Hello,

We are a small firm that builds therapy equipment to order for clinics, usually one machine per customer. We need an upper-limb rehabilitation robot: a wheeled machine with a powered arm that carries a seated patient's forearm and helps or resists while they do exercises on a screen. We expect to make 60 a year.

The arm must push the hand with 45 N in any direction, or carry 4.5 kg there, out to at least 0.85 m from the arm's root, at up to 1 m/s when stretched. Stretched, the hand should get from 500 to 1,500 mm above the floor and 70° to either side. Patients sit at different heights, so the whole arm needs at least 200 mm of powered height setting. A weak patient must be able to move it and feel no play. Therapists change between left and right arms in two minutes, without tools.

One person pushes it between rooms, through doors 900 mm clear. It may weigh 80 kg at most, and must keep all its wheels down under the rated force at full reach. It runs on 230 V and 600 W, from the clinics' detachable leads (IEC 60320 C13), and carries our 345 x 125 mm keyboard.

It has to pass IEC 60601-1 and IEC 80601-2-78. The patient or therapist needs a stop within reach. After a stop or a power cut, the loaded hand may sink, but no faster than 0.5 m/s. Surfaces are wiped with disinfectant, and whatever touches the forearm must come off for washing.

We aim at a works cost of 18,000 euros. We assemble and wire in house, and buy from the usual suppliers: foundries, moulders, machinists, gear cutters, sheet-metal and tube shops, extruders, thermoformers, printing bureaus, upholsterers, painters and board assemblers.

Kind regards

# The design

**What the hand asks of the joints**

1. **Reach and levers.** The links are 610 mm and, in plan, 375 mm, so the hand reaches 985 mm. At 850 mm the elbow is still bent, so it can still push outward. The hand lies 329 mm above the pitch axis, which makes the longest lever 1.04 m.
   - Pitch: 45 N x 1.04 m = 47 N m, plus about 35 N m for the arm's own weight (an estimate): 82 N m.
   - Shoulder yaw: 45 x 0.985 = 44 N m.
   - Elbow: 45 x 0.375 = 17 N m.

2. **An arm beside the patient.** An exoskeleton would have to be aligned with each patient's joints and rebuilt for the other side. That loses against a two-minute change. This arm holds only the hand and forearm.

**Strong, yet light to push back**

3. **Ropes instead of reducers.** A 50:1 strain-wave gear multiplies rotor inertia by 2,500. A rope stage of 8.51:1 multiplies it by 72 in pitch, and tensioned ropes have no tooth play. They also spare the cost of three precision reducers.

4. **Two shoulder motors share two axes.** One motor gives 8.2 N m x 8.51 = 70 N m, short of 82. A rope differential lets both bear on pitch and on yaw, and both stay on the fixed frame. The drives limit pitch to 100 N m rated and yaw to 90. At 100 N m, each of two parallel 1.4 mm ropes pulls 50 / 0.0894 / 2 = 280 N and breaks at 1,400 N.

5. **The elbow motor sits on the yaw axis.** At the elbow, its active parts alone would add 0.46 kg at 610 mm. Ropes drive the elbow instead, in two stages, the first through the inner tube: 25.5/8 x 59/12 = 15.7:1. The motor's 1.53 N m becomes about 23.8 N m. The slow rope carries 23.8 / 0.059 = 400 N of 2,100.

6. **Small drums.** The smallest drums are 15 rope diameters across (21 mm for 1.4 mm rope). Larger drums would spare the ropes but swell the shoulder and elbow, so I accept ropes as wear parts. A snapped one can drop the arm, so a life test must set when they are renewed. Every rope ends in a swaged ball in a pocket. Split pinions and clamped rings set the tension.

**Letting go safely**

7. **No counterweight and no friction brake.** Balancing 35 N m at 0.2 m takes 18 kg, which would bring 70 kg to 88. Brakes add cost and drag. Instead, a drive that loses its supply shorts its motor's windings. I estimate 209 N m s/rad of damping in pitch, so 82 N m sinks at 0.39 rad/s. The arm slows but does not hold.

8. **Shoulder travel ends in rubber.** Pitch meets its buffers at 34°. Yaw meets a polyurethane buffer at 77° and squeezes it toward 80°.

**Height, doors and tipping**

9. **A bought lifting column.** It has 250 mm of stroke, 2,500 N, a self-locking screw, end switches and buttons. Designing our own would cost more at 60 a year. It hangs 100 mm down through the base, so a level arm can start with the hand at 954 mm.

10. **A T-shaped steel base.** The rear wings are 820 mm across, to use the door. The nose is 324 mm wide, which leaves floor free for the chair. The 10 mm plate weighs about 24 kg, and that weight lies low.

**Changing sides**

11. **Flip the outer link.** Carrying a second forearm unit would cost more and need storage. One cam lever frees the link to turn 180°; a second frees the cradle to turn upright again. Two disc springs press the cradle's lining with 2.5 kN. At a 23 mm mean radius and an assumed friction of 0.35, that holds 20 N m. A 45 N load on the trough's far end, 0.31 m out, asks 14. Wet with disinfectant the lining may slip, so face teeth must replace it, and the cam must open clear of them. It opens only 0.5 mm now, of which the springs take up 0.3, so the teeth's depth and a longer throw have to be worked out together.

12. **Forearm and hand.** The trough can lift 8° on a leaf spring, with a stiff tongue beneath it to stop it sagging. The ball grip is held by magnets and pulls off at about 15 N (estimated), so the straps must hold the arm.

**Power and wiring**

13. **48 V for the motors.** A medical supply feeds them through a fuse and two relays in series. The stop pendant, on a 3 m lead, opens both relays and also drops the column's mains. A standby line keeps the position counters alive through a stop.

14. **Cables through the axes.** One ring-locked cable joins console and shoulder. The elbow drive's lead passes up the hollow yaw spindle. A thin harness goes on through the inner tube, elbow shaft and outer link, with plugs where the arm comes apart.

**Making 60 a year**

- Joints, most pulleys and frame: aluminium 6061, turned and milled from stock. Castings would need patterns and still be machined at every seat.
- Pinions, trunnions and the elbow's small pulley: stainless steel 303, turned.
- Links: drawn aluminium tube, sawn or bent, bonded over a 0.2 mm gap a side and pinned.
- Base, pendant's plate and console: laser-cut steel, the console folded, all powder coated.
- Shoulder covers: two identical ABS shells from one thermoforming tool.
- Elbow covers, turret cap and slot shields: printed resin, since moulds would not pay.
- Bought: motors, bearings, column, castors, supplies, computer, ropes and connectors.

**Assembly and service**

1. Fit castors, handle and column hanger to the base, then lower the column in.
2. Bolt on the shoulder plate and frame floor.
3. Build the differential, close the cheeks on it, screw the shoulder motors on from outside and wind their ropes.
4. Add the elbow motor, inner tube and elbow; wind and tension the elbow's ropes.
5. Fit the shields and covers.
6. Fit the flip hub, lock in the outer link, then add the console and keyboard tray.

A shoulder motor comes off without opening the frame, once its ropes are off the pinion. The elbow's slow ropes can be renewed without dismantling its fork, but the flip hub and its disc must come off first to free the upper cover.

**Check against the brief**

- 45 N or 4.5 kg: met in pitch (82 of 100 N m), yaw (44, plus up to 20 from the arm's own weight when it is pitched, of 90) and elbow (21 of 23.8). The elbow works hardest when the arm is pitched 34° and the elbow is square: the link's weight then adds about 4 N m to the 17. A motor with an 18 mm stack would give only 19.5 N m, so the stack is 22 mm long, for 19.5 x 22 / 18 = 23.8 N m. Missed at the cradle's clamp when it is wet, until it has teeth. The flip clamp must hold 45 x 0.118 = 5 N m with the load at the hand, and up to 45 x (0.118 + 0.31) = 19 N m with it on the trough's far end; to be tested.
- Reach 0.85 m: met, 0.985 m.
- 1 m/s stretched: met by the rated speeds. Yaw and pitch need 58°/s of 100, the elbow alone 153°/s of 200.
- Hand height 500 to 1,500 mm: met straight ahead, 347 to 1,699 mm; missed at 70° to the side, where pitch lifts the hand less and it covers about 710 to 1,330 mm. Question to the buyer: is the full range needed there? It takes 380 mm more stroke and a start 210 mm lower; the column already ends just above the floor, so the shoulder would have to ride on a mast instead.
- 70° each side: met, 77° before the buffer.
- Height setting 200 mm: met, 250 mm.
- Easy to move, no play: to be tested.
- Side change in two minutes: no tools needed; time to be tested.
- 900 mm door: met at 820 mm, arm straight ahead and castors trailing. Castors swung outward bring the pedals to about 930 mm, which would not pass, so the machine must be rolled straight up to the door, which makes them trail.
- 80 kg: 70 kg estimated, without the legs; to be weighed with them.
- Wheels down: I estimate that pressing down with 115 N or more at the side lifts the far wheels. An outward push with the column raised has a longer lever about the wheels and lifts them sooner. That they stay down under 45 N there isn't shown: it is to be worked out from the weighed machine's centre of mass, then tested. Missed for a leaning patient, who presses harder: the nose needs fold-out legs, their length to be worked out, and a switch that bars the drives until they are down. They take floor from the chair; whether it still comes close enough is to be tried.
- 230 V, 600 W: missed by a little with everything at its limit. The motors' fuse passes 360 W and the standby line's 48, so with the column running it is about (360 + 48 + 26) / 0.9 + 120 = 602 W. What the three drives draw together must be capped at 350 W, which makes it 591 W; to be tested.
- Mains lead and keyboard: met, with a C14 inlet and a 384 x 164 mm tray.
- Standards: to be tested.
- Stop within reach: met once the pendant is taken from its place on the handle to the patient, on its 3 m lead. In case this is forgotten, that place is a steel plate on the handle's left leg, 800 mm up, where a therapist at the keyboard can reach it; down on the base it would be out of reach.
- Sinking under 0.5 m/s: 0.39 x 1.04 = 0.41 m/s estimated in pitch alone; with the arm pitched the elbow can swing down too, and no sum yet covers both. The elbow's damping has to be worked out first; then both are to be tested together.
- Cleaning: the pad and straps come off by hook and loop; the finishes' resistance to disinfectant is to be tested.
- 18,000 euros: not costed; suppliers' prices must be gathered and added up before release. Ropes, the bought column, shared stock and printed covers serve it.

**Next**

The model that follows has neither the legs with their switch nor the face teeth.

1. Work out and draw the legs and the teeth, and test the ropes' life: release waits for all three, and for the sums and tests still open above.
2. Put the question to the buyer before columns are ordered.

design.py (build123d, millimetres) builds the pieces and their assembly, and ends with product, the parts list, where each made piece names the folder of its shop programs. Its other words: bodies: what moves as one, the first standing still; joins: how the copies of a body hold; joints: a tree, each at 0 in the pose drawn; holds_by: the pair that keeps a setting, or hand, or load; stops: copies that meet at the end of a range; couples: gears, screws, belts and cables; cables: drawn only; order: each copy with the way it comes from, and how far; show: about six seconds of the product at work; in_place: wound, tied or threaded where it sits; carries: the load of its use; yearly: how many are made in a year; spec: the ratings, loads, sizes and flows of such a product; turn: leaves its place by turning; drives: what moves each axis; tools: tool points with their payload; unit: two parts of one bought reducer or screw. Part 1 of 6:

FILE: design.py
import math

from build123d import *


# ---------------------------------------------------------------- axes and pose
J1_X, J1_Z = -27, 625  # where J1 and J2 cross
LINK_RISE, LINK_LENGTH = 153, 610  # inner link above J1; J2 to J3
FLIP_RISE, FLIP_TILT = 81, 15  # flip axis above the inner link at J3, and its slope
YAW_AT = 121  # cradle yaw axis beyond the end sleeve
PITCH, YAW, ELBOW, CRADLE_PITCH, CRADLE, BALL_TURN = -2.4, 7, -95, 0, -40, 45
PITCH_RANGE, YAW_RANGE, ELBOW_RANGE, CRADLE_RANGE, TRIM = 35, 80, 160, 100, 15  # each way
STROKE, LEAF_LIFT = 250, 8

# ---------------------------------------------------------------- fasteners and bearings
THREAD_PITCH = {2.5: 0.45, 3: 0.5, 4: 0.7, 5: 0.8, 6: 1, 8: 1.25, 10: 1.5}
CLEARANCE = {2.5: 2.9, 3: 3.4, 4: 4.5, 5: 5.5, 6: 6.6, 8: 9, 10: 11}
COUNTERBORE = {3: 6.5, 4: 8, 5: 9.5, 6: 11, 8: 15}
CAP_HEAD = {2.5: (4.5, 2), 3: (5.5, 2.5), 4: (7, 3), 5: (8.5, 4), 6: (10, 5), 8: (13, 6)}  # ISO 4762: head, key
BUTTON_HEAD = {2.5: (4.7, 1.5), 3: (5.7, 2), 4: (7.6, 2.5), 5: (9.5, 3), 6: (10.5, 4), 8: (14, 5), 10: (17.5, 6)}  # ISO 7380: head, key
CLINCH = {3: (4.2, 6.3, 1.5), 4: (5.4, 7.9, 2)}  # hole, body, height
BEARING = {698: (8, 19, 6), 6901: (12, 24, 6), 6902: (15, 28, 7), 6804: (20, 32, 7), 6805: (25, 37, 7), 6806: (30, 42, 7)}
SHIM_T, GRIP_T, LINING_T = 0.5, 0.2, 1  # a bearing's peel shim, a pinion's friction shim, the cradle clamp's lining
SNAP_T, SNAP_W, SNAP_DEEP, SNAP_GROOVE = 1.5, 2.3, 0.6, 1.6  # snap rings SB 32 and SB 42, and their grooves
LEAD_IN = -0.5  # a corner's third number is its radius, or its chamfer if negative
BOARD_T, WASHER_T = 1.6, 0.8
TIGHT = 0.02  # a pressed dowel's or bearing's hole is this much under its size
DOWEL_FLOAT = 0.5  # the second of two dowels stands in a slot that is this much longer each way
GLUE_GAP, TUBE_PIN = 0.4, (4, 8)  # a bonded tube's play, for the tolerance of drawn stock, and the cross pin that clocks it

# ---------------------------------------------------------------- cart
DECK, BASE_T, BASE_BREAK = 132, 10, 0.5
BASE_REAR, BASE_WING, BASE_NOSE = -465, -357, 412
NOSE_HALF, WING_HALF, NOSE_HOLE, NOSE_HOLE_D = 162, 410, (363, 0), 5
CASTORS = [(-410, -361), (-410, 361), (363, -115), (363, 115)]
CASTOR_HOLES = (60, 50)
WHEEL_R, WHEEL_W, WHEEL_IN, TRAIL, CASTOR_PLATE_T = 50, 20, 16, 37, 3
HANDLE_X, HANDLE_Y, HANDLE_Z, HANDLE_BACK, HANDLE_SEAM = -424, 226, 899, -577, -484
HANDLE_D, HANDLE_WALL, HANDLE_R, BOW_D, BOW_WALL, BOW_LAP = 25.4, 2, 50, 28, 1.2, 30
FOOT_H = 38
TRAY_REAR, TRAY_FRONT, TRAY_HALF, TRAY_Z, TRAY_T = -550, -386, 192, 916, 6
CLIP_W, CLIP_X, CLIP_REACH, CLIP_PITCH, CLIP_WALL, CLIP_BARB = 40, -505, 44, 26, 2.8, 0.75
HOOK_WALL, HOOK_BARB = 5, 0.4
KEYBOARD, KEYBOARD_X = (125, 345), -455

# ---------------------------------------------------------------- column
COLUMN, COLUMN_NARROWER, COLUMN_CORNER, COLUMN_FOOT, COLUMN_TOP = (146, 129, 112), 22, 15, 32, 427
COLUMN_BOLTS = (84, 64)  # four M8 at each end
FLANGE, FLANGE_T, FLANGE_BOLTS, FLANGE_SEAT = (260, 212), 14, (220, 116), 8
POSTS, POST_D = (160, 140), 24
FOOT_PLATE, FOOT_PLATE_T = (192, 172), 10
POST_L = DECK - COLUMN_FOOT

# ---------------------------------------------------------------- console
CONSOLE_X, CONSOLE_L, CONSOLE_W, CONSOLE_H, CONSOLE_T = -318, 306, 310, 190, 1.2
CONSOLE_FOOT_H, CONSOLE_FOOT_WEB, CONSOLE_FEET = 8, 1.5, (240, 260)
LID_R, LID_EDGE, TRAY_WALL, PANEL_FLANGE = 5, 85, 100, 18
CASE_SCREW_X, CASE_SCREW_LOW, CASE_SCREW_HIGH = 145, 10, 92
VENTS, VENT_PITCH, VENT_X, VENT_Z = 17, 6.3, -82, 17
TRAY_HALF_W = CONSOLE_W / 2 - CONSOLE_T
PANEL_HALF_W = TRAY_HALF_W - CONSOLE_T
FAN_AT, FAN_HOLES, FAN_D = (52, 130), 50, 57  # on the column-side panel: across, up
ROBOT_PORT, OUTLET_AT, INLET_AT = (-116, 158), (-114, 76), (-114, 24)
OUTLET_CUT, OUTLET_PITCH, OUTLET_BOLTS, SHROUD, SHROUD_L, OUTLET_NOSE = (32.5, 50), 24.5, 62, (30.5, 22.5), 17, (23, 15.5)  # IEC 60320 sheets E and F
LOOM_CLIPS = [(-81, 175), (8, 175), (27, 175), (27, 87)]
STOP_PORT, VIDEO_PORT, TOGGLE_AT, TOGGLE_DEEP = (120, 80), (90, 80), (120, 150), 42
BUTTON_AT, TWIN_PORT = (-100, 150), (100, 150)  # on the handle-side panel
SUPPLY_48, SUPPLY_12, COMPUTER = (-8, 62), (-72, -50), (53, -43)  # on the floor
SUPPLY_48_HOLES, SUPPLY_12_HOLES, COMPUTER_HOLES = (150, 50), (64, 33), (75, 50)
SAFETY_AT, SAFETY_BOARD, SAFETY_HOLES, SAFETY_LIFT = (-55, -124), (170, 46), (162, 38), 8
SAFETY_SOCKETS = {"48 V": (69, 13), "robot": (32, 13), "resistor": (34, -17), "stop": (-6, 17), "column": (14, -17), "button": (-68, -17), "computer": (-52, -17)}
EARTH_AT, PANEL_EARTH, LID_EARTH, BASE_EARTH = (135, -70), (112, 26), (60, 150), (-146, 136)
RESISTOR_AT, RESISTOR_HOLES, RELAY_AT, RELAY_HOLES, RELAY_H = (62, -128), 40, (129, -10), 60, 27
PENDANT_Z, PENDANT_PLATE, PENDANT_MAGNET = 800, (50, 3), (30, 5)  # its height on the handle; the plate's side and thickness

# ---------------------------------------------------------------- shoulder, from the crossing of J1 and J2
PLATE_T, PLATE_REAR, PLATE_FRONT, PLATE_HALF = 10, -150, 159, 64
PLATE_TOP = COLUMN_TOP + PLATE_T - J1_Z
GRAB_X, GRAB_HALF, GRAB_H, GRAB_D, GRAB_R = 148, 45, 38, 10, 15
LIP_X, LIP_SIDE, LIP_L, LIP_BOLTS = -142, 12, 112, 80  # the finger bar under the plate's rear edge
SHOULDER_PORT = (-65, 46)
SHOULDER_EARTH, LUG_T, LUG_BARREL, LUG_REACH = (-63, -55), 0.8, 4.5, 16
COVER_T, COVER_BOTTOM, COVER_DRAFT = 3, -185, 0.1
COVER_SIDE = [(112, 0, 0), (110, 57, 12), (84, 103, 8), (77, 167, 7)]  # radius about J1, distance from the middle, blend
RECESS_X, RECESS_D, RECESS_FLOOR, COVER_SCREW_Z, SEAM_SCREW_Y = 95, 18, 65.4, (-61, -136), 10
SLOT_HALF, SLOT_END = 48.5, 62  # the turret's slot: half its width, degrees from the top
NOTCH_HALF, NOTCH_TOP, SKIRT_CUT = 46, -164, 66
BRACKET_X, BRACKET_T, BRACKET_HALF, BRACKET_TOP, BRACKET_BOLTS = 90.5, 8, 62, -55, 84
FLOOR_L, FLOOR_FOOT, FLOOR_STEP, FLOOR_TOP, FLOOR_WEB, FLOOR_WING = 100, 110, -171, -155, 12, 22
FLOOR_BOLTS, FLOOR_DOWELS, CHEEK_BOLTS, CHEEK_DOWELS = (64, 72), 60, (-66, -50, 50, 66), (-38, 38)
CHEEK_Y, CHEEK_T, CHEEK_R, CHEEK_W = 80, 12, 30, 148
CHEEK_BOLT_Z = (FLOOR_STEP + FLOOR_TOP) / 2
STOP_X, STOP_Y, STOP_T, STOP_BOLTS, BUFFER_D, BUFFER_H = 68, -14, 20, 56, 20, 15
MAINBOARD, MAINBOARD_HOLES, MAINBOARD_Z, MAINBOARD_LIFT = (64, 80), (56, 72), -143, 8
MAINBOARD_SOCKETS = {"robot": (21, -10), "left": (21, 14), "right": (-21, 14), "elbow": (0, 31)}
SCREEN, SCREEN_Z, SCREEN_HEADER = (30, 12), -174, 17

# ---------------------------------------------------------------- rope drives
DIFFERENTIAL_RATIO = 1.79
SHOULDER_ROPE, DIFFERENTIAL_ROPE, FAST_ROPE, SLOW_ROPE = 1.4, 3.2, 1.05, 1.6  # 7 x 19 in 302; they break at 1.4, 7.8, 0.83 and 2.1 kN
ROPE_ENDS = {SHOULDER_ROPE: (3.2, 1.5, 3.4), DIFFERENTIAL_ROPE: (6.4, 4, 7), FAST_ROPE: (2.4, 1.2, 2), SLOW_ROPE: (4.8, 2.5, 5)}  # swaged ball, its slot, and how far under the pitch circle it lies
BALL_PLAY, ROPE_GAP = 0.2, 0.1
BALL_SUNK, POCKET_LEAN, RUN_OUT = 0.3, 10, 0.03  # a seat in a drum's rim: its ball lies this far under the drum, its pocket leans from the pull, its slot runs out this high
PINION_PITCH_R, INPUT_PITCH_R, PINION_DROP = 10.5, 89.4, 101.5  # 8.51 to 1
RIM, RIM_WALL, INPUT_WEB = (45, 79), 6, (70.6, 75)  # the input pulley's rim and web, along J1; the rim is centred between the pinion's rope seats
STEPS = [(round(DIFFERENTIAL_RATIO * r, 1), r) for r in (27, 30.8, 34.6, 38.4)]  # pitch radii: output, input
STEP_GAP = 0.3
ROPE_SIDES = [(1, 1), (-1, -1), (-1, 1), (1, -1)]  # for each step, its input pulley and its hand; the two largest carry the arm's weight
OUTPUT_WRAP, INPUT_WRAP, RIM_WRAPS = 150, 180, (200, 215)  # degrees at the middle of the range; no rope on a step ever makes a whole lap
RING_BOLTS, RING_BOLT_PITCH, TAKE_UP = 22.5, 56, 8  # a tension ring turns so many degrees each way
JACK, JACK_X, JACK_R, JACK_Z, JACK_TILT = (5, 20), 4, 23.5, 64.5, 30  # the screw that turns a step ring, where its tip bears, and its slope out of the pulley's web
JACK_LUG, JACK_FLAT, JACK_THREAD = (12, 6, 7), 8, (2, 15.5)  # the lug that it pushes, the flat at its thread's mouth, and the thread's ends from the tip
ELBOW_PINION_R, LARGE_R, SMALL_R, ELBOW_PULLEY_R = 8, 25.5, 12, 59  # pitch radii, 15.7 to 1 in all
IDLER_X, LARGE_W, SLOW_DRUM, SLOW_SPLIT, SLOW_WRAP, SLOW_BOLTS = -73, 14, (3, 21.5), 11, 190, 30
FAST_Z, FAST_ANCHORS, LARGE_ANCHORS, SMALL_ANCHORS = -6, 22, 9.6, (4.3, 18.2)  # the fast ropes' plane above the link's axis; between their two seats on each drum; the slow ropes' seats
HOME_R, HOME_AT, HOME_PROUD, ELBOW_HOME_R = 40, 150, 3.5, 50  # the home switches and their magnets

# ---------------------------------------------------------------- motors, from the stack's seat toward the drive module
SHOULDER_MOTOR = dict(od=115, stack=50, length=63, gap_d=87, bore=72, rim=2.8, slots=24, poles=28, wire=2, can=127, wall=-7.5, bolts=60.5, screw=3, back=62, well=33)
ELBOW_MOTOR = dict(od=70, stack=22, length=32, gap_d=51, bore=40, rim=2, slots=18, poles=20, wire=1.8, can=84, wall=-6.5, bolts=38.5, screw=4, back=33, well=0)
MOTORS = (SHOULDER_MOTOR, SHOULDER_MOTOR, ELBOW_MOTOR)
SHOULDER_SEAT, ELBOW_SEAT = CHEEK_Y + CHEEK_T, 99.5  # the stack's seat: along J1; above J1
CAN_SPIGOT, CAN_BOLTS, CAN_FLANGE, CAN_FLANGE_R, CAN_FLANGE_T, CAN_BOSS_R = 120, 68, 128, 73, 6, 20
CAP_T, DRIVE_LIFT, DRIVE_D, DRIVE_HOLES = 3, 5, 58, 25
DRIVE_SOCKETS = {"bus": (1, -2.5), "phases": (-22.7, -4), "hall": (22, -7), "arm": (11.4, 19)}
POWER_PLUG_H, SIGNAL_PLUG_H = 17.5, 7.5  # Micro-Fit 3.0 and JST GH, mated
READER, READER_H, READER_R, READ_GAP, SCALE_T = (3.96, 5.12), 1.65, 8, 1.75, 1  # AEDR-8300
SCALE_AT = CAP_T + DRIVE_LIFT - READER_H - READ_GAP - SCALE_T
SCALE_D, SCALE_BORE, SCALE_HUB_D, SHAFT_END_D, SHAFT_END = 20, 10, 16, 10, 0.6
HUB_SEAT = 16

# ---------------------------------------------------------------- carrier and turret
CARRIER, CARRIER_TOP, CARRIER_BOTTOM, CARRIER_NECK = (60, 72), 19, -42, 48
WING_X, WING_TOP, WING_BOTTOM, WING_SCREW_Y, WING_SCREW_Z = 80, -16, -30, 25, -24
TRUNNION_SEAT, TRUNNION_FLANGE, TRUNNION_FLANGE_T, TRUNNION_BOLTS, SPACER_L = 20, 50, 5, (33, 20), 5
DISH_R, DISH_FLOOR, DISH_BOSS = 35, 31, (24, 21.5)
SHELF, STOP_BOSS, STOP_BOSS_TOP = 15, (29, 46, 15), 24  # sectors about J2 are two radii and the degrees each way
DOG, DOG_T, DOG_BOLTS, DOG_DOWELS, DOG_PITCH = (25, 46, 53), 10, 39.5, 40.5, 21
YAW_SQUEEZE = 3  # the stop dog squeezes the yaw buffer over so many degrees at each end
YAW_BUFFER, YAW_BUFFER_T = (25, 50, 180 - DOG[2] - YAW_RANGE + YAW_SQUEEZE), 10
HARNESS_WAY, HARNESS_SLIT, HARNESS_WINDOW, HARNESS_WINDOW_Z = 4.8, 3, 10, 56
TRUNNION_BEARINGS = [56 + k * (SPACER_L + BEARING[6805][2]) for k in range(3)]
OUTPUT_TOP, CAN_FOOT_T, CAN_FOOT_BOLTS, CAN_SKIRT, CAN_TOP, HEAD_PILOT = 43, 6, 50.7, 85, 116, 40
CAN_FOOT_R, CAN_FOOT_W, CAN_WAIST, FOOT_BOLT_PITCH, HEAD_DOWEL = 55, 80, 2 * RIM[0] - 1, 40, (-11, 25)
HEAD_REAR, HEAD_BASE, HEAD_FACE, HEAD_BOLTS = -30, 128, 22, [(-22, -18), (-22, 18), (3, -26), (3, 26)]
SHIELD_R, SHIELD_T, SHIELD_HALF, SHIELD_WEB, COLLAR_R, COLLAR_TOP = 105, 3, 54, RIM[0] - 2.5, 45, 115

# ---------------------------------------------------------------- inner link and elbow
TUBE_D, TUBE_WALL, TUBE_END, SPIGOT_L, TUBE_PIN_AT = 63.5, 2, -102, 40, 30
SPIGOT_D = TUBE_D - 2 * TUBE_WALL - GLUE_GAP
TURRET_R, TURRET_FRONT, TURRET_BOTTOM, TURRET_TOP, TURRET_SCREWS, TURRET_SCREW_Z = 50, 33, 117, 189, 24, 122
SHELL_T = 2.5
ELBOW_R, ELBOW_H, ELBOW_REAR, ELBOW_NECK, BAND = 68, 43, -107, 35.5, (-10, 9, 2)
BAND_SCREW_X, BAND_SCREW_Z, ELBOW_SCREWS = -49, -3, [(-58, -26), (-58, 26)]
FORK_GAP, FORK_T, FITTING_L, FITTING_LIP, FITTING_BORE = 22.5, 9, 15, 1, 55
FORK_BOLTS, FORK_DOWELS, FORK_DOWEL_X, FORK_POST_X, FORK_POSTS, FORK_POST_D = 12, 31, -92.5, -64, 71, 14
ELBOW_STOP_R, ELBOW_STOP_FLOOR = 40, 16
FORK_BOLT_X = TUBE_END + FITTING_L / 2
WIRE_HOLE, WIRE_HOLE_D, WIRE_DROP, WIRE_DROP_D, HOME_LEAD, HARNESS_PLUG_D = (20, 7.5), 6.5, (-36, 14), 14, (-80, 19), 5.5
GUARD_R, GUARD_T, GUARD_GAP, GUARD_PLAY, GUARD_SIDES, GUARD_ROUND, GUARD_LIP = 28, 1.6, 1.5, 0.2, (15, 34), 5, (4, 5)
TIE_X, TIE_R, TIE_T, TIE_W = -79, 2.5, 1, 2.5
DRIVE_SQUARE, SQUARE_BOLTS, DISC_D, DISC_BOTTOM, DISC_TOP = 20, 12, 70, 44, 52
DISC_BOSS_D, DISC_BOSS_END = 34, 32.5

# ---------------------------------------------------------------- outer link, along the flip axis from J3
HUB_W, HUB_FRONT, HUB_REAR, HUB_TOP, HUB_BELOW = 60, 44, -41, 24, -26
HUB_BOLTS, HUB_BOLT_SEAT = [(x, y) for x in (3, 20) for y in (-21.5, 21.5)], 85
JOURNAL, REAR_JOURNAL, NECK, JOURNAL_END = 30, 24, 14, -36
SKEWER_AT, LEVER_SET, HUB_SIDE_SCREWS = (-26, -13.4), -12, [(16, 16), (30, -23)]
SKEWER_PIN, SKEWER_PIN_AT, SKEWER_SLOT, SKEWER_SLOT_DEEP = (2, 14), -2.2, (17, 2.1), 4.5
SLIT, SLIT_X, SLIT_TOP, SAW_D = 1.6, -16, -10, 63
FLIP_STOP_R, SIDE_SENSOR, SIDE_MAGNET, LEVER_SENSOR = 20, 23, 20, (11, -6)
JAW_RELIEF, JAW_END, SENSOR_L, SENSOR_GAP, TARGET_L = 0.5, -8, 8, 0.4, 6
SOCKET_D, SOCKET_END, RING_D, RING_L, RING_THREAD = 52, 134, 68, 20, 60
PLUG_D, PLUG_FLANGE, PLUG_L, KEY_R, KEY_AT, CONTACT_D, CONTACT_L = 34, 3.5, 30, 20.5, 16, 20, 12
CONTACT_FLANGE, CONTACT_FLANGE_T, CONTACT_GAP, CONTACT_PEG, CONTACT_PEG_L, CONTACT_PEG_AT = 31, 2, 1, 3, 3, (-13.5, 0)
OUTER_D, OUTER_WALL, OUTER_BEND_AT, OUTER_R, OUTER_BEND, OUTER_TIP = 44.45, 2, 176, 90, 36, 51
SLEEVE_D, SLEEVE_L, SLEEVE_END, BOSS_D, BOSS_L, PITCH_STOP_R = 52, 38, 10, 22, 6, 18
CAM_R, CAM_THROW, CAM_OPEN, CAM_WASHER, CAM_SADDLE, SADDLE_R, LEVER_H, PADDLE_H, ROD_EYE = 7, 0.8, 70, 2, 0.8, 8, 14, 21, 5
CAM_PIVOT, CAM_SEAT_TOP = CAM_WASHER + CAM_R + CAM_THROW, CAM_WASHER + CAM_SADDLE
COLLAR_THREAD, COLLAR_WALL, COLLAR_D, COLLAR_FLANGE, ROD_FLAT, ROD_KEY_AT = 16, (12.5, 17), 27, (17.7, 19.7), 2.2, -5.5
DISC_SPRING, DISC_CONE, DISC_SPRINGS = (18, 9.2, 1), 0.1, 2  # DIN 2093 A 18, pressed from 0.4 of cone to 0.1; nested, two give 2.5 kN
CLAMP_FACE = COLLAR_FLANGE[1] + DISC_SPRINGS * DISC_SPRING[2] + DISC_CONE

# ---------------------------------------------------------------- connector and cradle, from the cradle pitch axis
KNUCKLE_L, KNUCKLE_FLAT, ARM_W, ARM_ROUND, DOWEL_D, DOWEL_L = 20, -22, 28, 6, 16, 40
ARM_BOLTS, ARM_BOLT_SEAT, BARREL_Z = 16, -42, -16
HOUSING_R, HOUSING_TOP, HOUSING_BOTTOM, LUG_X, DOWEL_Z = 38, -50, -76, -55, -63
YAW_BEARINGS, YAW_COVER_T, YAW_COVER_BOLTS, YAW_STOP_R, YAW_STOP_AT, THUMB_L = (-57, -65.5), 4, 22.5, 32.5, 0, 40
CABLE_DROP, HOUSING_PIN = -28, (8, -54.5)
BARREL_HOLE, BARREL_SPOT, DOWEL_LOCK_X, DOWEL_LOCK_SPOT = 8.2, (10, 15), LUG_X + 5, (6, 15.5)  # a spot face is its diameter, and its distance from the middle
WAY_D, WAY_SPOT, COLLAR_LOCK_SPOT = 6, (8, 2.5), (5, 2.5)  # the lead's way through the connector arm; two spot faces' diameter and depth
ROTOR_TOP, TONGUE_T, LEAF_T, HAND_T, HAND_D, HAND_BOLTS, HAND_RELIEF = -44, 5, 0.8, 6, 108, 27, 1.2
BALL_D, STEM_D, STEM_L, BALL_LEAN, BALL_SEAT, BALL_POST_D, BALL_POST_H = 64, 34, 40, 14, 1.5, 12, 38
INDEX_R, INDEX_AT, INDEX_HOLES = 12, 60, 8
HAND_TOP = ROTOR_TOP + TONGUE_T + LEAF_T + HAND_T
LAMP_D, LAMP_HOLES, LAMP_R = 40, 31, 12
TONGUE_BEND, TONGUE_SLOPE, TONGUE_L, TONGUE_W = 56, 12, 56, 44
PACKER_T, PACKER_FROM, TROUGH_BOLTS, HEEL_PINS, HOLD_DOWN, HOLD_DOWN_L = 2, 34, [(38, -9), (38, 9)], [(15.5, -9), (15.5, 9)], (7, 0), 8
TROUGH_T, TROUGH_FLOOR, TROUGH_R, TROUGH_ANGLE, TROUGH_WALL, TROUGH_L, TROUGH_TAPER = 3, 14, 36, 45, 20, 256, 44
STRAP_W, STRAP_T, STRAP_X, STRAP_RISE, STRAP_SLOT = 44, 3, (82, 212), (18, 38), (5, 14)
PAD_T, PAD_OVER, TAIL_T, LOOP_WIRE, LOOP_H, LOOP_AT = 6, 14, 5, 3, 14, 68


# ---------------------------------------------------------------- features
def sin(degrees):
    return math.sin(math.radians(degrees))


def cos(degrees):
    return math.cos(math.radians(degrees))


def polar(radius, degrees):
    return radius * cos(degrees), radius * sin(degrees)


def circle(radius, count, start=0):
    return [polar(radius, start + k * 360 / count) for k in range(count)]


def corners(length, width, centre=(0, 0)):
    return [(centre[0] + i * length / 2, centre[1] + j * width / 2) for i in (-1, 1) for j in (-1, 1)]


def facing(point, normal):
    """A place on a face, with z pointing out of it."""
    return Plane(point, z_dir=normal).location


def top(points, z):
    return [Pos(x, y, z) for x, y in points]


def under(points, z):
    return [Pos(x, y, z) * Rot(180, 0, 0) for x, y in points]


def outline(*points):
    """A face through corners (x, y), (x, y, radius) or (x, y, -chamfer)."""
    spots = [Vector(*p[:2]) for p in points]
    ends, edges = [], []
    for k, point in enumerate(points):
        here, size = spots[k], point[2] if len(point) > 2 else 0
        back, on = (spots[k - 1] - here).normalized(), (spots[(k + 1) % len(spots)] - here).normalized()
        half = math.radians(back.get_angle(on)) / 2
        reach = size / math.tan(half) if size > 0 else -size
        ends.append((here + back * reach, here + on * reach))
        if size > 0:
            edges.append(Edge.make_three_point_arc(ends[-1][0], here + (back + on).normalized() * (size / math.sin(half) - size), ends[-1][1]))
        elif size < 0:
            edges.append(Edge.make_line(*ends[-1]))
    edges += [Edge.make_line(a[1], b[0]) for a, b in zip(ends, ends[1:] + ends[:1]) if (a[1] - b[0]).length > 1e-6]
    face = Face(Wire(edges))
    return face if face.normal_at().Z > 0 else -face


def both_sides(*points):
    """Corners on the +y side, and the same mirrored."""
    return [*points, *[(p[0], -p[1], *p[2:]) for p in reversed(points)]]


def teardrop(radius, x, half, corner=0):
    """A circle about the origin that runs out in two tangents to the corners (x, -half) and (x, half), behind it."""
    angle = math.degrees(math.atan2(half, x) - math.acos(radius / math.hypot(x, half)))
    with BuildSketch(mode=Mode.PRIVATE) as shape:
        with BuildLine():
            ThreePointArc(polar(radius, angle), (radius, 0), polar(radius, -angle))
            Polyline(polar(radius, -angle), (x, -half), (x, half), polar(radius, angle))
        make_face()
        if corner:
            fillet(shape.vertices().group_by(Axis.X)[0], corner)
    face = shape.face()
    return face if face.normal_at().Z > 0 else -face


def arc_slot(radius, width, start, sweep):
    with BuildSketch(mode=Mode.PRIVATE) as shape:
        SlotArc(Edge.make_three_point_arc(*(polar(radius, start + sweep * k / 2) for k in range(3))), width)
    face = shape.face()
    return face if face.normal_at().Z > 0 else -face


def sector(inner, outer, half, corner=2):
    """A part of a ring, so many degrees each way from the x axis."""
    with BuildSketch(mode=Mode.PRIVATE) as shape:
        with BuildLine():
            for radius in (inner, outer):
                CenterArc((0, 0), radius, -half, 2 * half)
            for angle in (-half, half):
                Line(polar(inner, angle), polar(outer, angle))
        make_face()
        fillet(shape.vertices(), corner)
    face = shape.face()
    return face if face.normal_at().Z > 0 else -face


def stop_slot(radius, pin, middle, swing):
    """The slot whose ends a pin meets, so far each way from the middle."""
    play = math.degrees(0.3 / radius)
    return arc_slot(radius, pin + 0.6, middle - swing + play, 2 * (swing - play))


def seat_bend(radius, rope):
    """A rope leaves its drum inward on a gentle bend: its radius, and the degrees of it as far as the ball."""
    bend, end = min(0.42 * radius, 7.5 * rope), radius - ROPE_ENDS[rope][2]
    return bend, math.degrees(math.acos((end ** 2 - (radius - bend) ** 2 - bend ** 2) / (2 * (radius - bend) * bend)))


def on_seat(radius, angle, hand, rope, share=1, out=0):
    """A point on that bend, from where it leaves the pitch circle (0) to the ball (1)."""
    bend, sweep = seat_bend(radius, rope)
    return tuple(a + b for a, b in zip(polar(radius - bend, angle), polar(bend + out, angle + hand * sweep * share)))


KEYHOLE = (0.3, 1.8)  # where along a covered seat the ball passes through, and how far outside the rope


def rope_seat(radius, angle, hand, rope, face, floor, pocket=None, keyhole=False):
    """Cuts the curved slot for a rope's end into a drum's face, and the pocket that catches its ball."""
    (ball, slot, _), (bend, sweep), seat_ = ROPE_ENDS[rope], seat_bend(radius, rope), (radius, angle, hand, rope)
    extrude(Pos(*polar(radius - bend, angle), face) * arc_slot(bend, slot, angle, hand * sweep), floor - face, mode=Mode.SUBTRACT)
    rod(ball + BALL_PLAY, face, pocket or floor, on_seat(*seat_), Mode.SUBTRACT)
    if keyhole:
        rod(ball + BALL_PLAY, face, floor, on_seat(*seat_, *KEYHOLE), Mode.SUBTRACT)


def rim_ball(radius, rope):
    """How far from a drum's axis the ball lies, in a seat in its rim."""
    return radius - (rope + ROPE_ENDS[rope][0]) / 2 - BALL_SUNK


def rim_floor(radius, rope):
    """From a ball on the x axis the slot's floor runs straight along y, and then bends on to the drum: the bend's centre, its radius and its degrees."""
    bend = seat_bend(radius, rope)[0]
    sweep = math.degrees(math.acos((rim_ball(radius, rope) - bend) / (radius - bend)))
    return polar(radius - bend, sweep), bend - rope / 2 + RUN_OUT, sweep


def rim_pocket(radius, angle, hand, rope, z):
    """The ball's place, facing the way out of its pocket."""
    return Pos(0, 0, z) * Rot(0, 0, angle) * facing((rim_ball(radius, rope), 0, 0), (*polar(1, -hand * POCKET_LEAN), 0))


def rim_seat(radius, angle, hand, rope, z):
    """Cuts the slot for a rope's end into a drum's rim, and the pocket into which the pull draws its ball."""
    (ball, slot, _), ((x, y), bend, sweep), place = ROPE_ENDS[rope], rim_floor(radius, rope), Pos(0, 0, z) * Rot(0, 0, angle)
    reach = bend * sin(sweep / 2) / cos(sweep / 2)
    end = Vector(x + bend, y + reach) + Vector(polar(reach + 1, 90 + sweep))
    floor = [(x + bend, -radius), (x + bend, y + reach, bend), (end.X, end.Y), (end.X, radius), (radius, radius), (radius, -radius)]
    extrude(place * outline(*[(u, hand * v, *rest) for u, v, *rest in floor]), slot / 2, both=True, mode=Mode.SUBTRACT)
    drill([rim_pocket(radius, angle, hand, rope, z)], ball + BALL_PLAY, (ball + BALL_PLAY) / 2, above=ball)


def turn(*profile, mode=Mode.ADD):
    """Revolves corners (radius, z) about z."""
    revolve(Plane.XZ * outline(*profile), Axis.Z, mode=mode)


def rod(diameter, start, end, at=(0, 0), mode=Mode.ADD):
    with Locations((*at, (start + end) / 2)):
        Cylinder(diameter / 2, abs(end - start), mode=mode)


def block(x, y, z, mode=Mode.ADD):
    with Locations((sum(x) / 2, sum(y) / 2, sum(z) / 2)):
        Box(abs(x[1] - x[0]), abs(y[1] - y[0]), abs(z[1] - z[0]), mode=mode)


def sink(places, *profile):
    """Cuts a round hole of corners (radius, depth) at each place."""
    tool = Solid.revolve(Plane.XZ * outline((0, -profile[0][1]), *[(r, -depth) for r, depth in profile]), 360, Axis.Z)
    add([place * tool for place in places], mode=Mode.SUBTRACT)


def drill(places, diameter, depth, above=0):
    sink(places, (diameter / 2, -above), (diameter / 2, depth), (0, depth))


def tap(places, size, depth):
    """A blind thread, on its deeper core hole."""
    core, bottom = (size - THREAD_PITCH[size]) / 2, depth + 2 * THREAD_PITCH[size]
    sink(places, (size / 2, 0), (size / 2, depth), (core, depth), (core, bottom), (0, bottom + core * sin(20) / cos(20)))


def counterbore(places, size, seat, depth):
    sink(places, (COUNTERBORE[size] / 2, 0), (COUNTERBORE[size] / 2, seat), (CLEARANCE[size] / 2, seat), (CLEARANCE[size] / 2, depth), (0, depth))


def countersink(places, size, depth):
    """For an ISO 10642 head."""
    mouth, hole = 1.12 * size, CLEARANCE[size] / 2
    sink(places, (mouth, 0), (hole, mouth - hole), (hole, depth), (0, depth))


def dowel_holes(points, diameter, depth):
    """From z = 0 up: a reamed hole locates on the first dowel, and a slot that points at it clocks on the second, whatever their distance."""
    first, second = (Vector(point) for point in points)
    rod(diameter, 0, depth, points[0], Mode.SUBTRACT)
    with BuildSketch(mode=Mode.PRIVATE) as slot:
        SlotCenterPoint(second, second + (first - second).normalized() * DOWEL_FLOAT, diameter)
    extrude(slot.sketch, depth, dir=(0, 0, 1), mode=Mode.SUBTRACT)


def seat(places, number, shoulder, through, shim=0):
    """An H7 bearing seat with a lead-in, on a shoulder of that bore."""
    radius, width = BEARING[number][1] / 2, BEARING[number][2] + shim
    sink(places, (radius - LEAD_IN, 0), (radius, -LEAD_IN), (radius, width), (shoulder / 2, width), (shoulder / 2, through), (0, through))


def ring_bore(place, number, length, *rings):
    """An H7 bore for two bearings, with a lead-in at each end, and a groove for a snap ring at each depth."""
    radius = BEARING[number][1] / 2
    grooves = [corner for depth in rings for corner in ((radius, depth), (radius + SNAP_DEEP, depth), (radius + SNAP_DEEP, depth + SNAP_GROOVE), (radius, depth + SNAP_GROOVE))]
    sink([place], (radius - LEAD_IN, 0), (radius, -LEAD_IN), *grooves, (radius, length + LEAD_IN), (radius - LEAD_IN, length), (0, length))


def walk(thickness, path):
    """Follows the underside of a sheet from the origin along +y: flats, and bends (angle, inner radius) that fold up if positive.
    Gives y, z and heading at the start, and at the middle and end of each."""
    y = z = heading = 0
    marks = [(0, 0, 0)]
    for step in path:
        for _ in range(2):
            if isinstance(step, tuple):
                angle, radius = step[0] / 2, step[1] + thickness if step[0] > 0 else -step[1]
                y, z, heading = y + radius * (sin(heading + angle) - sin(heading)), z - radius * (cos(heading + angle) - cos(heading)), heading + angle
            else:
                y, z = y + step / 2 * cos(heading), z + step / 2 * sin(heading)
            marks.append((y, z, heading))
    return marks


def on_sheet(thickness, path, side=1):
    """The plane of the sheet's underside where the path ends: x along the bends, y onward, z into the sheet."""
    y, z, heading = walk(thickness, path)[-1]
    return Plane((0, side * y, z), x_dir=(side, 0, 0), z_dir=(0, -side * sin(heading), cos(heading)))


def fold(thickness, path, start, end, back=None):
    """Adds a sheet that is folded along x, from start to end. Toward -y it follows back, or the same path."""
    for side, steps in ((1, path), (-1, back or path)):
        marks = walk(thickness, steps)
        lower, upper = ([Vector(start, side * (y - t * sin(h)), z + t * cos(h)) for y, z, h in marks] for t in (0, thickness))
        edges = [Edge.make_line(lower[0], upper[0]), Edge.make_line(lower[-1], upper[-1])]
        for skin in (lower, upper):
            for k, step in enumerate(steps):
                a, b, c = skin[2 * k:2 * k + 3]
                edges.append(Edge.make_three_point_arc(a, b, c) if isinstance(step, tuple) else Edge.make_line(a, c))
        extrude(Face(Wire(edges)), end - start, dir=(1, 0, 0))


def anchor(radius, angle, z):
    """A place on a drum's rim that faces outward."""
    return facing((*polar(radius, angle), z), (*polar(1, angle), 0))


def bent_tube(diameter, wall, radius, *points):
    with BuildPart() as tube:
        with BuildLine() as path:
            FilletPolyline(*points, radius=radius)
        with BuildSketch(Plane(points[0], z_dir=Vector(points[1]) - Vector(points[0]))):
            Circle(diameter / 2)
            if wall:
                Circle(diameter / 2 - wall, mode=Mode.SUBTRACT)
        sweep(path=path.wire())
    return tube.part


def turned(*profile):
    with BuildPart() as piece:
        turn(*profile)
    return piece.part


# ---------------------------------------------------------------- standard parts
def hexagon(across, start, end, mode=Mode.ADD):
    extrude(Pos(0, 0, start) * outline(*circle(across / 2 / cos(30), 6)), end - start, mode=mode)


def make_cap_screw(size, length):
    head, key = CAP_HEAD[size]
    with BuildPart() as screw:
        turn((0, -length), (size / 2, -length, -0.1 * size), (size / 2, 0), (head / 2, 0), (head / 2, size, -0.08 * size), (0, size))
        hexagon(key, 0.45 * size, size, Mode.SUBTRACT)
    return screw.part


def make_button_screw(size, length):
    head, key = BUTTON_HEAD[size]
    with BuildPart() as screw:
        turn((0, -length), (size / 2, -length, -0.1 * size), (size / 2, 0), (head / 2, 0), (head / 2, 0.08 * size), (0.33 * head, 0.55 * size, 0.4 * size), (0, 0.55 * size))
        hexagon(key, 0.2 * size, size, Mode.SUBTRACT)
    return screw.part


def make_flat_screw(size, length):
    with BuildPart() as screw:
        turn((0, -length), (size / 2, -length, -0.1 * size), (size / 2, -0.62 * size), (1.12 * size, 0), (0, 0))
        hexagon(BUTTON_HEAD[size][1], -0.44 * size, 0, Mode.SUBTRACT)
    return screw.part


def make_set_screw(size, length):
    with BuildPart() as screw:
        turn((0, -length), (size / 2, -length, -0.12 * size), (size / 2, 0), (0, 0))
        hexagon(size / 2, -size / 2, 0, Mode.SUBTRACT)
    return screw.part


def make_nut(size, across, height):
    with BuildPart() as nut:
        hexagon(across, 0, height)
        rod(size, 0, height, mode=Mode.SUBTRACT)
    return nut.part


def make_lock_nut():
    with BuildPart() as nut:
        add(make_nut(4, 7, 3.2))
        turn((2, 3.2), (3.3, 3.2), (3.3, 5, 0.5), (2, 5))
    return nut.part


SLEEVE_NUT_M = 4  # thread's major diameter
SLEEVE_NUT_L = 10  # sleeve length under the head
SLEEVE_NUT_SLEEVE = 6  # sleeve diameter
SLEEVE_NUT_HEAD = 12  # head diameter
SLEEVE_NUT_HEAD_T = 1.5  # head thickness
SLEEVE_NUT_S = 3  # hexagon socket across flats
SLEEVE_NUT_SOCKET = 3  # socket depth from the head's top
SLEEVE_NUT_FLOOR = 2.5  # the thread ends this far under the head


def make_sleeve_nut(length=SLEEVE_NUT_L):
    with BuildPart() as nut:
        Cylinder(SLEEVE_NUT_HEAD / 2, SLEEVE_NUT_HEAD_T, align=(Align.CENTER, Align.CENTER, Align.MIN))
        fillet(nut.edges().group_by(Axis.Z)[-1], 0.6 * SLEEVE_NUT_HEAD_T)
        Cylinder(SLEEVE_NUT_SLEEVE / 2, length, align=(Align.CENTER, Align.CENTER, Align.MAX))
        chamfer(nut.edges().group_by(Axis.Z)[0], 0.3)
        rod(SLEEVE_NUT_M, -length, -SLEEVE_NUT_FLOOR, mode=Mode.SUBTRACT)
        with BuildSketch(Plane.XY.offset(SLEEVE_NUT_HEAD_T)):
            RegularPolygon(SLEEVE_NUT_S / 2, 6, major_radius=False)
        extrude(amount=-SLEEVE_NUT_SOCKET, mode=Mode.SUBTRACT)
    return nut.part


CROSS_DOWEL_M = 4  # thread's major diameter
CROSS_DOWEL_D = 8  # barrel diameter
CROSS_DOWEL_L = 10  # barrel length
CROSS_DOWEL_E = 5  # thread's axis below the slotted end
CROSS_DOWEL_SLOT = 1.5  # slot width and depth


def make_cross_dowel_barrel():
    with BuildPart() as barrel:
        Cylinder(CROSS_DOWEL_D / 2, CROSS_DOWEL_L, align=(Align.CENTER, Align.CENTER, Align.MAX))
        chamfer(barrel.edges().filter_by(GeomType.CIRCLE), 0.5)
        with Locations(Location((0, 0, -CROSS_DOWEL_E), (0, 90, 0))):  # the cross thread
            Cylinder(CROSS_DOWEL_M / 2, 2 * CROSS_DOWEL_D, mode=Mode.SUBTRACT)
        Box(2 * CROSS_DOWEL_D, CROSS_DOWEL_SLOT, 2 * CROSS_DOWEL_SLOT, mode=Mode.SUBTRACT)  # the slot shows which way the thread runs
    return barrel.part


def make_dome_nut():
    with BuildPart() as nut:
        hexagon(13, 0, 6.4)
        turn((0, 6.4), (6.15, 6.4), (6.15, 16, 6), (0, 16))
        rod(8, 0, 9.6, mode=Mode.SUBTRACT)
    return nut.part


def make_clinch_nut(size):
    hole, body, height = CLINCH[size]
    return turned((size / 2, -0.9), (hole / 2, -0.9), (hole / 2, 0), (body / 2, 0), (body / 2, height), (size / 2, height))


def make_sleeve(bore, outside, start, end):
    return turned((bore / 2, start), (outside / 2, start), (outside / 2, end), (bore / 2, end))


def make_dowel(diameter, length):
    return turned((0, 0), (diameter / 2, 0, -0.1 * diameter), (diameter / 2, length, -0.1 * diameter), (0, length))


def make_magnet(diameter, height):
    return turned((0, 0), (diameter / 2, 0, -0.15), (diameter / 2, height, -0.15), (0, height))


def make_board_post():
    return turned((0, 0), (9, 0), (9, 1.5), (3, 1.5), (3, SAFETY_LIFT), (0, SAFETY_LIFT))


def make_standoff(size, height, stud):
    with BuildPart() as standoff:
        hexagon(CAP_HEAD[size][0], 0, height)
        rod(size, -stud, 0)
        rod(size, 1, height, mode=Mode.SUBTRACT)
    return standoff.part


def make_snap_ring(number):
    radius = BEARING[number][1] / 2 + SNAP_DEEP
    with BuildPart() as ring:
        add(make_sleeve(2 * (radius - SNAP_W), 2 * radius, 0, SNAP_T))
        block((0, radius), (-3, 3), (0, SNAP_T), Mode.SUBTRACT)
    return ring.part


def make_inner_ring(number):
    bore, outside, width = BEARING[number]
    land = (bore + 0.32 * (outside - bore)) / 2
    return turned((bore / 2, 0, -0.3), (land, 0), (land, width), (bore / 2, width, -0.3))


def make_outer_ring(number):
    bore, outside, width = BEARING[number]
    shield = (bore + 0.32 * (outside - bore)) / 2 + 0.25
    return turned((shield, 0), (outside / 2, 0, -0.3), (outside / 2, width, -0.3), (shield, width))


# ---------------------------------------------------------------- cart
CASTOR_BOLTS = [spot for castor in CASTORS for spot in corners(*CASTOR_HOLES, castor)]
HANDLE_FEET = [(HANDLE_X, -HANDLE_Y), (HANDLE_X, HANDLE_Y)]
CONSOLE_PEGS = corners(*CONSOLE_FEET, (CONSOLE_X, 0))
CASTOR_H = DECK - BASE_T


def make_base_plate():
    with BuildPart() as plate:
        with BuildSketch():
            add(outline(*both_sides((BASE_NOSE, NOSE_HALF, 25), (BASE_WING, NOSE_HALF, 45), (BASE_WING, WING_HALF, 25), (BASE_REAR, WING_HALF, 25))))
            RectangleRounded(FOOT_PLATE[0] + 2, FOOT_PLATE[1] + 2, 16, mode=Mode.SUBTRACT)  # the column hangs through here
        extrude(amount=BASE_T)
        chamfer(plate.edges().filter_by(Plane.XY), BASE_BREAK)
        drill(top(CASTOR_BOLTS, BASE_T), CLEARANCE[8], BASE_T)
        drill(top(HANDLE_FEET, BASE_T), CLEARANCE[10], BASE_T)
        drill(top(corners(*FLANGE_BOLTS), BASE_T), 8, BASE_T)  # M8
        drill(top([NOSE_HOLE], BASE_T), NOSE_HOLE_D, BASE_T)
        drill(top(CONSOLE_PEGS + [BASE_EARTH], BASE_T), 4, BASE_T)  # M4
    return plate.part


def make_castor_plate():
    with BuildPart() as plate:
        with BuildSketch():
            RectangleRounded(CASTOR_HOLES[0] + 18, CASTOR_HOLES[1] + 18, 9)
        extrude(amount=-CASTOR_PLATE_T)
        rod(50, -CASTOR_PLATE_T, -8)
        rod(20, -8, -30)  # swivel pin
        drill(top(corners(*CASTOR_HOLES), 0), CLEARANCE[8], CASTOR_PLATE_T)
    return plate.part


def make_castor_fork():
    axle = (-TRAIL, 0, WHEEL_R - CASTOR_H)
    with BuildPart() as fork:
        turn((10.1, -8.1), (26, -8.1, 1), (26, -66, 6), (14, -88, 6), (0, -88), (0, -30.1), (10.1, -30.1))
        with Locations(Pos(axle) * Rot(90, 0, 0)):
            Cylinder(WHEEL_R + 1, 2 * (WHEEL_IN + WHEEL_W), mode=Mode.SUBTRACT)
            Cylinder(WHEEL_R - 3, 2 * WHEEL_IN - 1)
            Cylinder(5, 2 * (WHEEL_IN + WHEEL_W) - 10)
        block((-TRAIL, 14), (0.5 - WHEEL_IN, WHEEL_IN - 0.5), (-70, -31))
        block((-TRAIL, -12), (0.5 - WHEEL_IN, WHEEL_IN - 0.5), (-31, -23))
        add(Pos(axle) * make_castor_pedal(), mode=Mode.SUBTRACT)
    return fork.part


def make_castor_pedal():
    with BuildPart() as pedal:
        with BuildSketch(Plane.XZ):
            add(outline((-30, 24), (-42, 40, 2), (-48, 37, 2), (-50, -4, 8), (-68, -8, 3), (-67, -16, 3), (-38, -22)))
            Circle(WHEEL_R - 3, mode=Mode.SUBTRACT)
        extrude(amount=WHEEL_IN - 2, both=True)
        block((-WHEEL_R + 1, -38), (-6, 6), (-3, 3))
        block((-40, -34), (-10, 10), (-6, 6))  # its root in the fork
    return pedal.part


def make_castor_wheel():
    return turned((5.05, 0), (44, 0), (44, 6), (46, 6), (46, 13), (44, 13), (44, WHEEL_W, 1), (17, WHEEL_W - 0.5), (16, WHEEL_W + 1), (0, WHEEL_W + 2), (0, WHEEL_W - 4), (5.05, WHEEL_W - 4))


def make_castor_tyre():
    return turned((44, 0), (WHEEL_R, 0, 4), (WHEEL_R, WHEEL_W - 1, 4), (44, WHEEL_W - 1), (44, 13), (46, 13), (46, 6), (44, 6))


LEG_H, LEG_BACK = HANDLE_Z - DECK - FOOT_H, HANDLE_X - HANDLE_SEAM + BOW_LAP
FOOT_SPIGOT_R = HANDLE_D / 2 - HANDLE_WALL - 0.1
HANDLE_FOOT = [(0, 0), (25, 0, 1), (23, 14, 30), (15, FOOT_H, 1), (FOOT_SPIGOT_R, FOOT_H), (FOOT_SPIGOT_R, FOOT_H + 15, -1), (0, FOOT_H + 15)]
LEG_PATH = [(0, 0, 0), (0, 0, LEG_H), (-LEG_BACK, 0, LEG_H)]

BOW_PATH = [(x, y, 0) for x, y in both_sides((0, -HANDLE_Y), (HANDLE_BACK - HANDLE_SEAM, -HANDLE_Y))]


def make_handle_leg():
    return bent_tube(HANDLE_D, HANDLE_WALL, HANDLE_R, *LEG_PATH)


def make_handle_bow():
    return bent_tube(BOW_D, BOW_WALL, HANDLE_R, *BOW_PATH)


def make_handle_foot():
    with BuildPart() as foot:
        turn(*HANDLE_FOOT)
        tap(under([(0, 0)], 0), 10, 20)
    return foot.part


CLIPS = [Pos(CLIP_X, -HANDLE_Y, 0) * Rot(0, 0, 90), Pos(CLIP_X, HANDLE_Y, 0) * Rot(0, 0, -90), Pos(HANDLE_BACK, 0, 0)]
CLIP_HOLES = [(CLIP_REACH, -CLIP_PITCH / 2), (CLIP_REACH, CLIP_PITCH / 2)]
TRAY_HOLES = [tuple((clip * Pos(*hole)).position)[:2] for clip in CLIPS for hole in CLIP_HOLES]
CLIP_TOP = TRAY_Z - HANDLE_Z


def make_tray():
    with BuildPart() as tray:
        extrude(outline(*both_sides((TRAY_FRONT, TRAY_HALF, 20), (TRAY_REAR, TRAY_HALF, 20))), TRAY_T)
        countersink(top(TRAY_HOLES, TRAY_T), 4, TRAY_T)
    return tray.part


def tray_support(wall, barb, mouth):
    """A C round the bow, open that many degrees from the arm that carries the tray."""
    with BuildPart() as support:
        with BuildSketch(Plane.XZ):
            Circle(BOW_D / 2 + wall)
            add(outline((0, CLIP_TOP), (0, 10), (18, 10), (22, CLIP_TOP - 9), (CLIP_REACH + 8, CLIP_TOP - 9, 2), (CLIP_REACH + 8, CLIP_TOP)))
            Circle(BOW_D / 2, mode=Mode.SUBTRACT)
            add(Rot(0, 0, mouth) * outline(*both_sides((0, BOW_D / 2 - barb), (5.5, BOW_D / 2 - barb), (9, BOW_D / 2 + 2), (9, 20), (20, 20))), mode=Mode.SUBTRACT)
        extrude(amount=CLIP_W / 2, both=True)
        drill(top(CLIP_HOLES, CLIP_TOP), 5, 7)  # for M4 inserts
    return support.part


def make_tray_clip():
    """Snaps down over the side of the bow."""
    return tray_support(CLIP_WALL, CLIP_BARB, -90)


def make_tray_hook():
    """Is pushed on to the back of the bow from the front; its lower jaw holds the tray down when a hand leans on the front edge."""
    return tray_support(HOOK_WALL, HOOK_BARB, 180)


def make_keyboard():
    depth, width = KEYBOARD
    slope = 3
    with BuildPart() as keyboard:
        with BuildSketch():
            RectangleRounded(depth, width, 8)
        extrude(amount=20)
        deck = Plane.XY.offset(9).rotated((0, -slope, 0))
        split(bisect_by=deck, keep=Keep.BOTTOM)
        with BuildSketch(deck.offset(-1)):
            with Locations((12, 0)):
                with GridLocations(19, 19, 5, 17):
                    Rectangle(15.5, 15.5)
        extrude(amount=3.5)
        block((depth / 2 - 0.6, depth / 2), (-90, 90), (0, 6), Mode.SUBTRACT)
        block((depth / 2 - 0.6, depth / 2), (-89.3, 89.3), (0, 5.3))  # the cells' cover, in its seam
        block((depth / 2 - 2, depth / 2), (-143, -135), (3.5, 7.5), Mode.SUBTRACT)
        block((depth / 2 - 2, depth / 2), (-142.5, -139), (4, 7))  # switch
    return keyboard.part


# ---------------------------------------------------------------- lifting column
def profile(side, chamfer=COLUMN_CORNER):
    return outline(*[(x, y, -chamfer) for x, y in both_sides((side / 2, (side - COLUMN_NARROWER) / 2), (-side / 2, (side - COLUMN_NARROWER) / 2))])


def section(side, inside, start, end):
    """A length of the column's profile; the corners shrink with the side."""
    for size, mode in ((side, Mode.ADD), (inside, Mode.SUBTRACT)):
        if size:
            extrude(Pos(0, 0, start) * profile(size, COLUMN_CORNER * size / COLUMN[0]), end - start, mode=mode)


COLUMN_L = COLUMN_TOP - COLUMN_FOOT
COLUMN_INLET = (-COLUMN[0] / 2, 30, 148)


def make_column_outer():
    side, half = COLUMN[0], (COLUMN[0] - COLUMN_NARROWER) / 2
    with BuildPart() as column:
        section(side, side - 6, 0, COLUMN_L - 26)
        section(side - 6, 0, 0, 18)
        section(side - 6, COLUMN[1] + 0.2, 30 + STROKE / 2, 35 + STROKE / 2)  # end stop
        section(side + 3, COLUMN[1] + 0.2, COLUMN_L - 26, COLUMN_L - 15)  # guide collar
        with Locations(*[Rot(0, 0, 90 * k) * Pos(half if k % 2 else side / 2, 0) for k in range(4)]):
            with GridLocations(1, 9, 1, 4):
                Box(1.2, 1.2, COLUMN_L - 26, align=(Align.CENTER, Align.CENTER, Align.MIN), mode=Mode.SUBTRACT)  # flutes
        block((-16, 2), (-half, 8 - half), (1, 11), Mode.SUBTRACT)  # control socket
        drill([facing(COLUMN_INLET, (-1, 0, 0))], 10, 2)
        with Locations(*[facing((0, half, z), (0, 1, 0)) for z in (300, 330)]):
            Cylinder(9, 5)  # up and down buttons
        drill(under(corners(*COLUMN_BOLTS), 0), 8, 16)
    return column.part


def make_column_middle():
    with BuildPart() as column:
        section(COLUMN[1], COLUMN[1] - 6, 30, COLUMN_L - 20)
        section(COLUMN[0] - 6.2, COLUMN[1] - 6, 18, 30)  # glide pads
        section(COLUMN[1] - 6, COLUMN[2] + 0.2, 32 + STROKE / 2, 37 + STROKE / 2)  # end stop
        section(COLUMN[1], COLUMN[2] + 0.2, COLUMN_L - 20, COLUMN_L - 12)
    return column.part


def make_column_inner():
    with BuildPart() as column:
        section(COLUMN[2], COLUMN[2] - 6, 32, COLUMN_L - 18)
        section(COLUMN[1] - 6.2, COLUMN[2] - 6, 20, 32)  # glide pads
        section(COLUMN[2], 0, COLUMN_L - 18, COLUMN_L - 12)
        section(COLUMN[1] - 2, 0, COLUMN_L - 12, COLUMN_L)
        rod(44, 60, COLUMN_L - 18)  # the screw drive's tube
        block((-12, 3), (-COLUMN[1] / 2, 16 - COLUMN[1] / 2), (COLUMN_L - 6, COLUMN_L - 2), Mode.SUBTRACT)  # cable slot
        drill(top(corners(*COLUMN_BOLTS), COLUMN_L), 8, 16)
    return column.part


def make_column_flange():
    with BuildPart() as flange:
        with BuildSketch():
            RectangleRounded(*FLANGE, 45)
        extrude(amount=FLANGE_T)
        chamfer(flange.edges().group_by(Axis.Z)[-1], 3)
        extrude(offset(profile(COLUMN[0] - 4, COLUMN_CORNER - 1.2), 2.3, mode=Mode.PRIVATE), FLANGE_T, dir=(0, 0, 1), mode=Mode.SUBTRACT)  # steadies the column
        counterbore(top(corners(*FLANGE_BOLTS) + corners(*POSTS), FLANGE_T), 8, FLANGE_SEAT, FLANGE_T)
    return flange.part


HUNG_ON = corners(*POSTS)[::3]  # two opposite corners have a post
COLUMN_POST = [(0, 0), (POST_D / 2, 0, LEAD_IN), (POST_D / 2, POST_L, LEAD_IN), (0, POST_L)]


def make_column_post():
    with BuildPart() as post:
        turn(*COLUMN_POST)
        tap(under([(0, 0)], 0) + top([(0, 0)], POST_L), 8, 18)
    return post.part


def make_foot_plate():
    with BuildPart() as plate:
        with BuildSketch():
            RectangleRounded(*FOOT_PLATE, 16)
        extrude(amount=FOOT_PLATE_T)
        countersink(under(corners(*POSTS) + corners(*COLUMN_BOLTS), 0), 8, FOOT_PLATE_T)
    return plate.part


# ---------------------------------------------------------------- console
CASE_BEND = (90, CONSOLE_T)
CONSOLE_TRAY = [TRAY_HALF_W - 2 * CONSOLE_T, CASE_BEND, TRAY_WALL - 2 * CONSOLE_T]
CONSOLE_LID = [CONSOLE_W / 2 - LID_R - CONSOLE_T, (90, LID_R), CONSOLE_H - LID_EDGE - LID_R - CONSOLE_T]
CONSOLE_PANEL = [PANEL_HALF_W - 2 * CONSOLE_T, CASE_BEND, PANEL_FLANGE - 2 * CONSOLE_T]
SUPPLY_BOLTS = corners(*SUPPLY_48_HOLES, SUPPLY_48) + corners(*COMPUTER_HOLES, COMPUTER) + corners(*SUPPLY_12_HOLES, SUPPLY_12)
RESISTOR_BOLTS = [(RESISTOR_AT[0] + k * RESISTOR_HOLES / 2, RESISTOR_AT[1]) for k in (-1, 1)]
RELAY_BOLTS = [(RELAY_AT[0], RELAY_AT[1] + k * RELAY_HOLES / 2) for k in (-1, 1)]


def case_sides(xs, z, half):
    return [facing((x, side * half, z), (0, side, 0)) for side in (-1, 1) for x in xs]


def on_panel(spot, inside=0):
    """On a panel's outside, which lies on its z = 0 with x up and y across."""
    return Pos(spot[1], spot[0], inside) * Rot(180, 0, 0) * Rot(0, 0, -90)


def beside(spot, across, up):
    return [(spot[0] + k * across / 2, spot[1] + k * up / 2) for k in (-1, 1)]


def make_console_tray():
    with BuildPart() as tray:
        fold(CONSOLE_T, CONSOLE_TRAY, -CONSOLE_L / 2, CONSOLE_L / 2)
        with BuildSketch(Plane.XZ):
            with Locations((VENT_X, VENT_Z)):
                with GridLocations(VENT_PITCH, 1, VENTS, 1):
                    SlotOverall(13, 3, rotation=90)
        extrude(amount=CONSOLE_W, both=True, mode=Mode.SUBTRACT)
        for z in (CASE_SCREW_LOW, CASE_SCREW_HIGH):
            drill(case_sides((-CASE_SCREW_X, CASE_SCREW_X), z, TRAY_HALF_W), CLEARANCE[3], CONSOLE_T)
        drill(case_sides((0,), CASE_SCREW_HIGH, TRAY_HALF_W), CLINCH[3][0], CONSOLE_T)
        drill(under(corners(*CONSOLE_FEET), 0), CLINCH[4][0], CONSOLE_T)
        drill(under(SUPPLY_BOLTS + [EARTH_AT], 0), CLEARANCE[4], CONSOLE_T)
        drill(under(corners(*SAFETY_HOLES, SAFETY_AT) + RESISTOR_BOLTS + RELAY_BOLTS, 0), CLINCH[3][0], CONSOLE_T)
    return tray.part


LID_STUD = facing((LID_EARTH[0], -CONSOLE_W / 2, CONSOLE_H - LID_EARTH[1]), (0, -1, 0))


def make_console_lid():
    """Lies on its top."""
    with BuildPart() as lid:
        fold(CONSOLE_T, CONSOLE_LID, -CONSOLE_L / 2, CONSOLE_L / 2)
        drill(case_sides((-CASE_SCREW_X, 0, CASE_SCREW_X), CONSOLE_H - CASE_SCREW_HIGH, CONSOLE_W / 2), CLEARANCE[3], CONSOLE_T)
        drill([LID_STUD], CLEARANCE[4], CONSOLE_T)
    return lid.part


def console_panel():
    fold(CONSOLE_T, CONSOLE_PANEL, 3, CONSOLE_H - CONSOLE_T - LID_R)
    web = outline(*both_sides((CONSOLE_T + 0.1, CONSOLE_PANEL[0]), (CONSOLE_H - CONSOLE_T - 0.1, CONSOLE_PANEL[0], 3)))
    extrude(web, CONSOLE_T)
    drill(case_sides((CASE_SCREW_LOW, CASE_SCREW_HIGH), CONSOLE_L / 2 - CASE_SCREW_X, PANEL_HALF_W), CLINCH[3][0], CONSOLE_T)
    drill([on_panel(PANEL_EARTH)], CLEARANCE[4], CONSOLE_T)


MAINS_BOLTS = beside(OUTLET_AT, 0, OUTLET_BOLTS) + beside(INLET_AT, 40, 0)
PORT_HOLE, JACK_HOLE, BUTTON_HOLE = 16.2, 12.2, 19.2
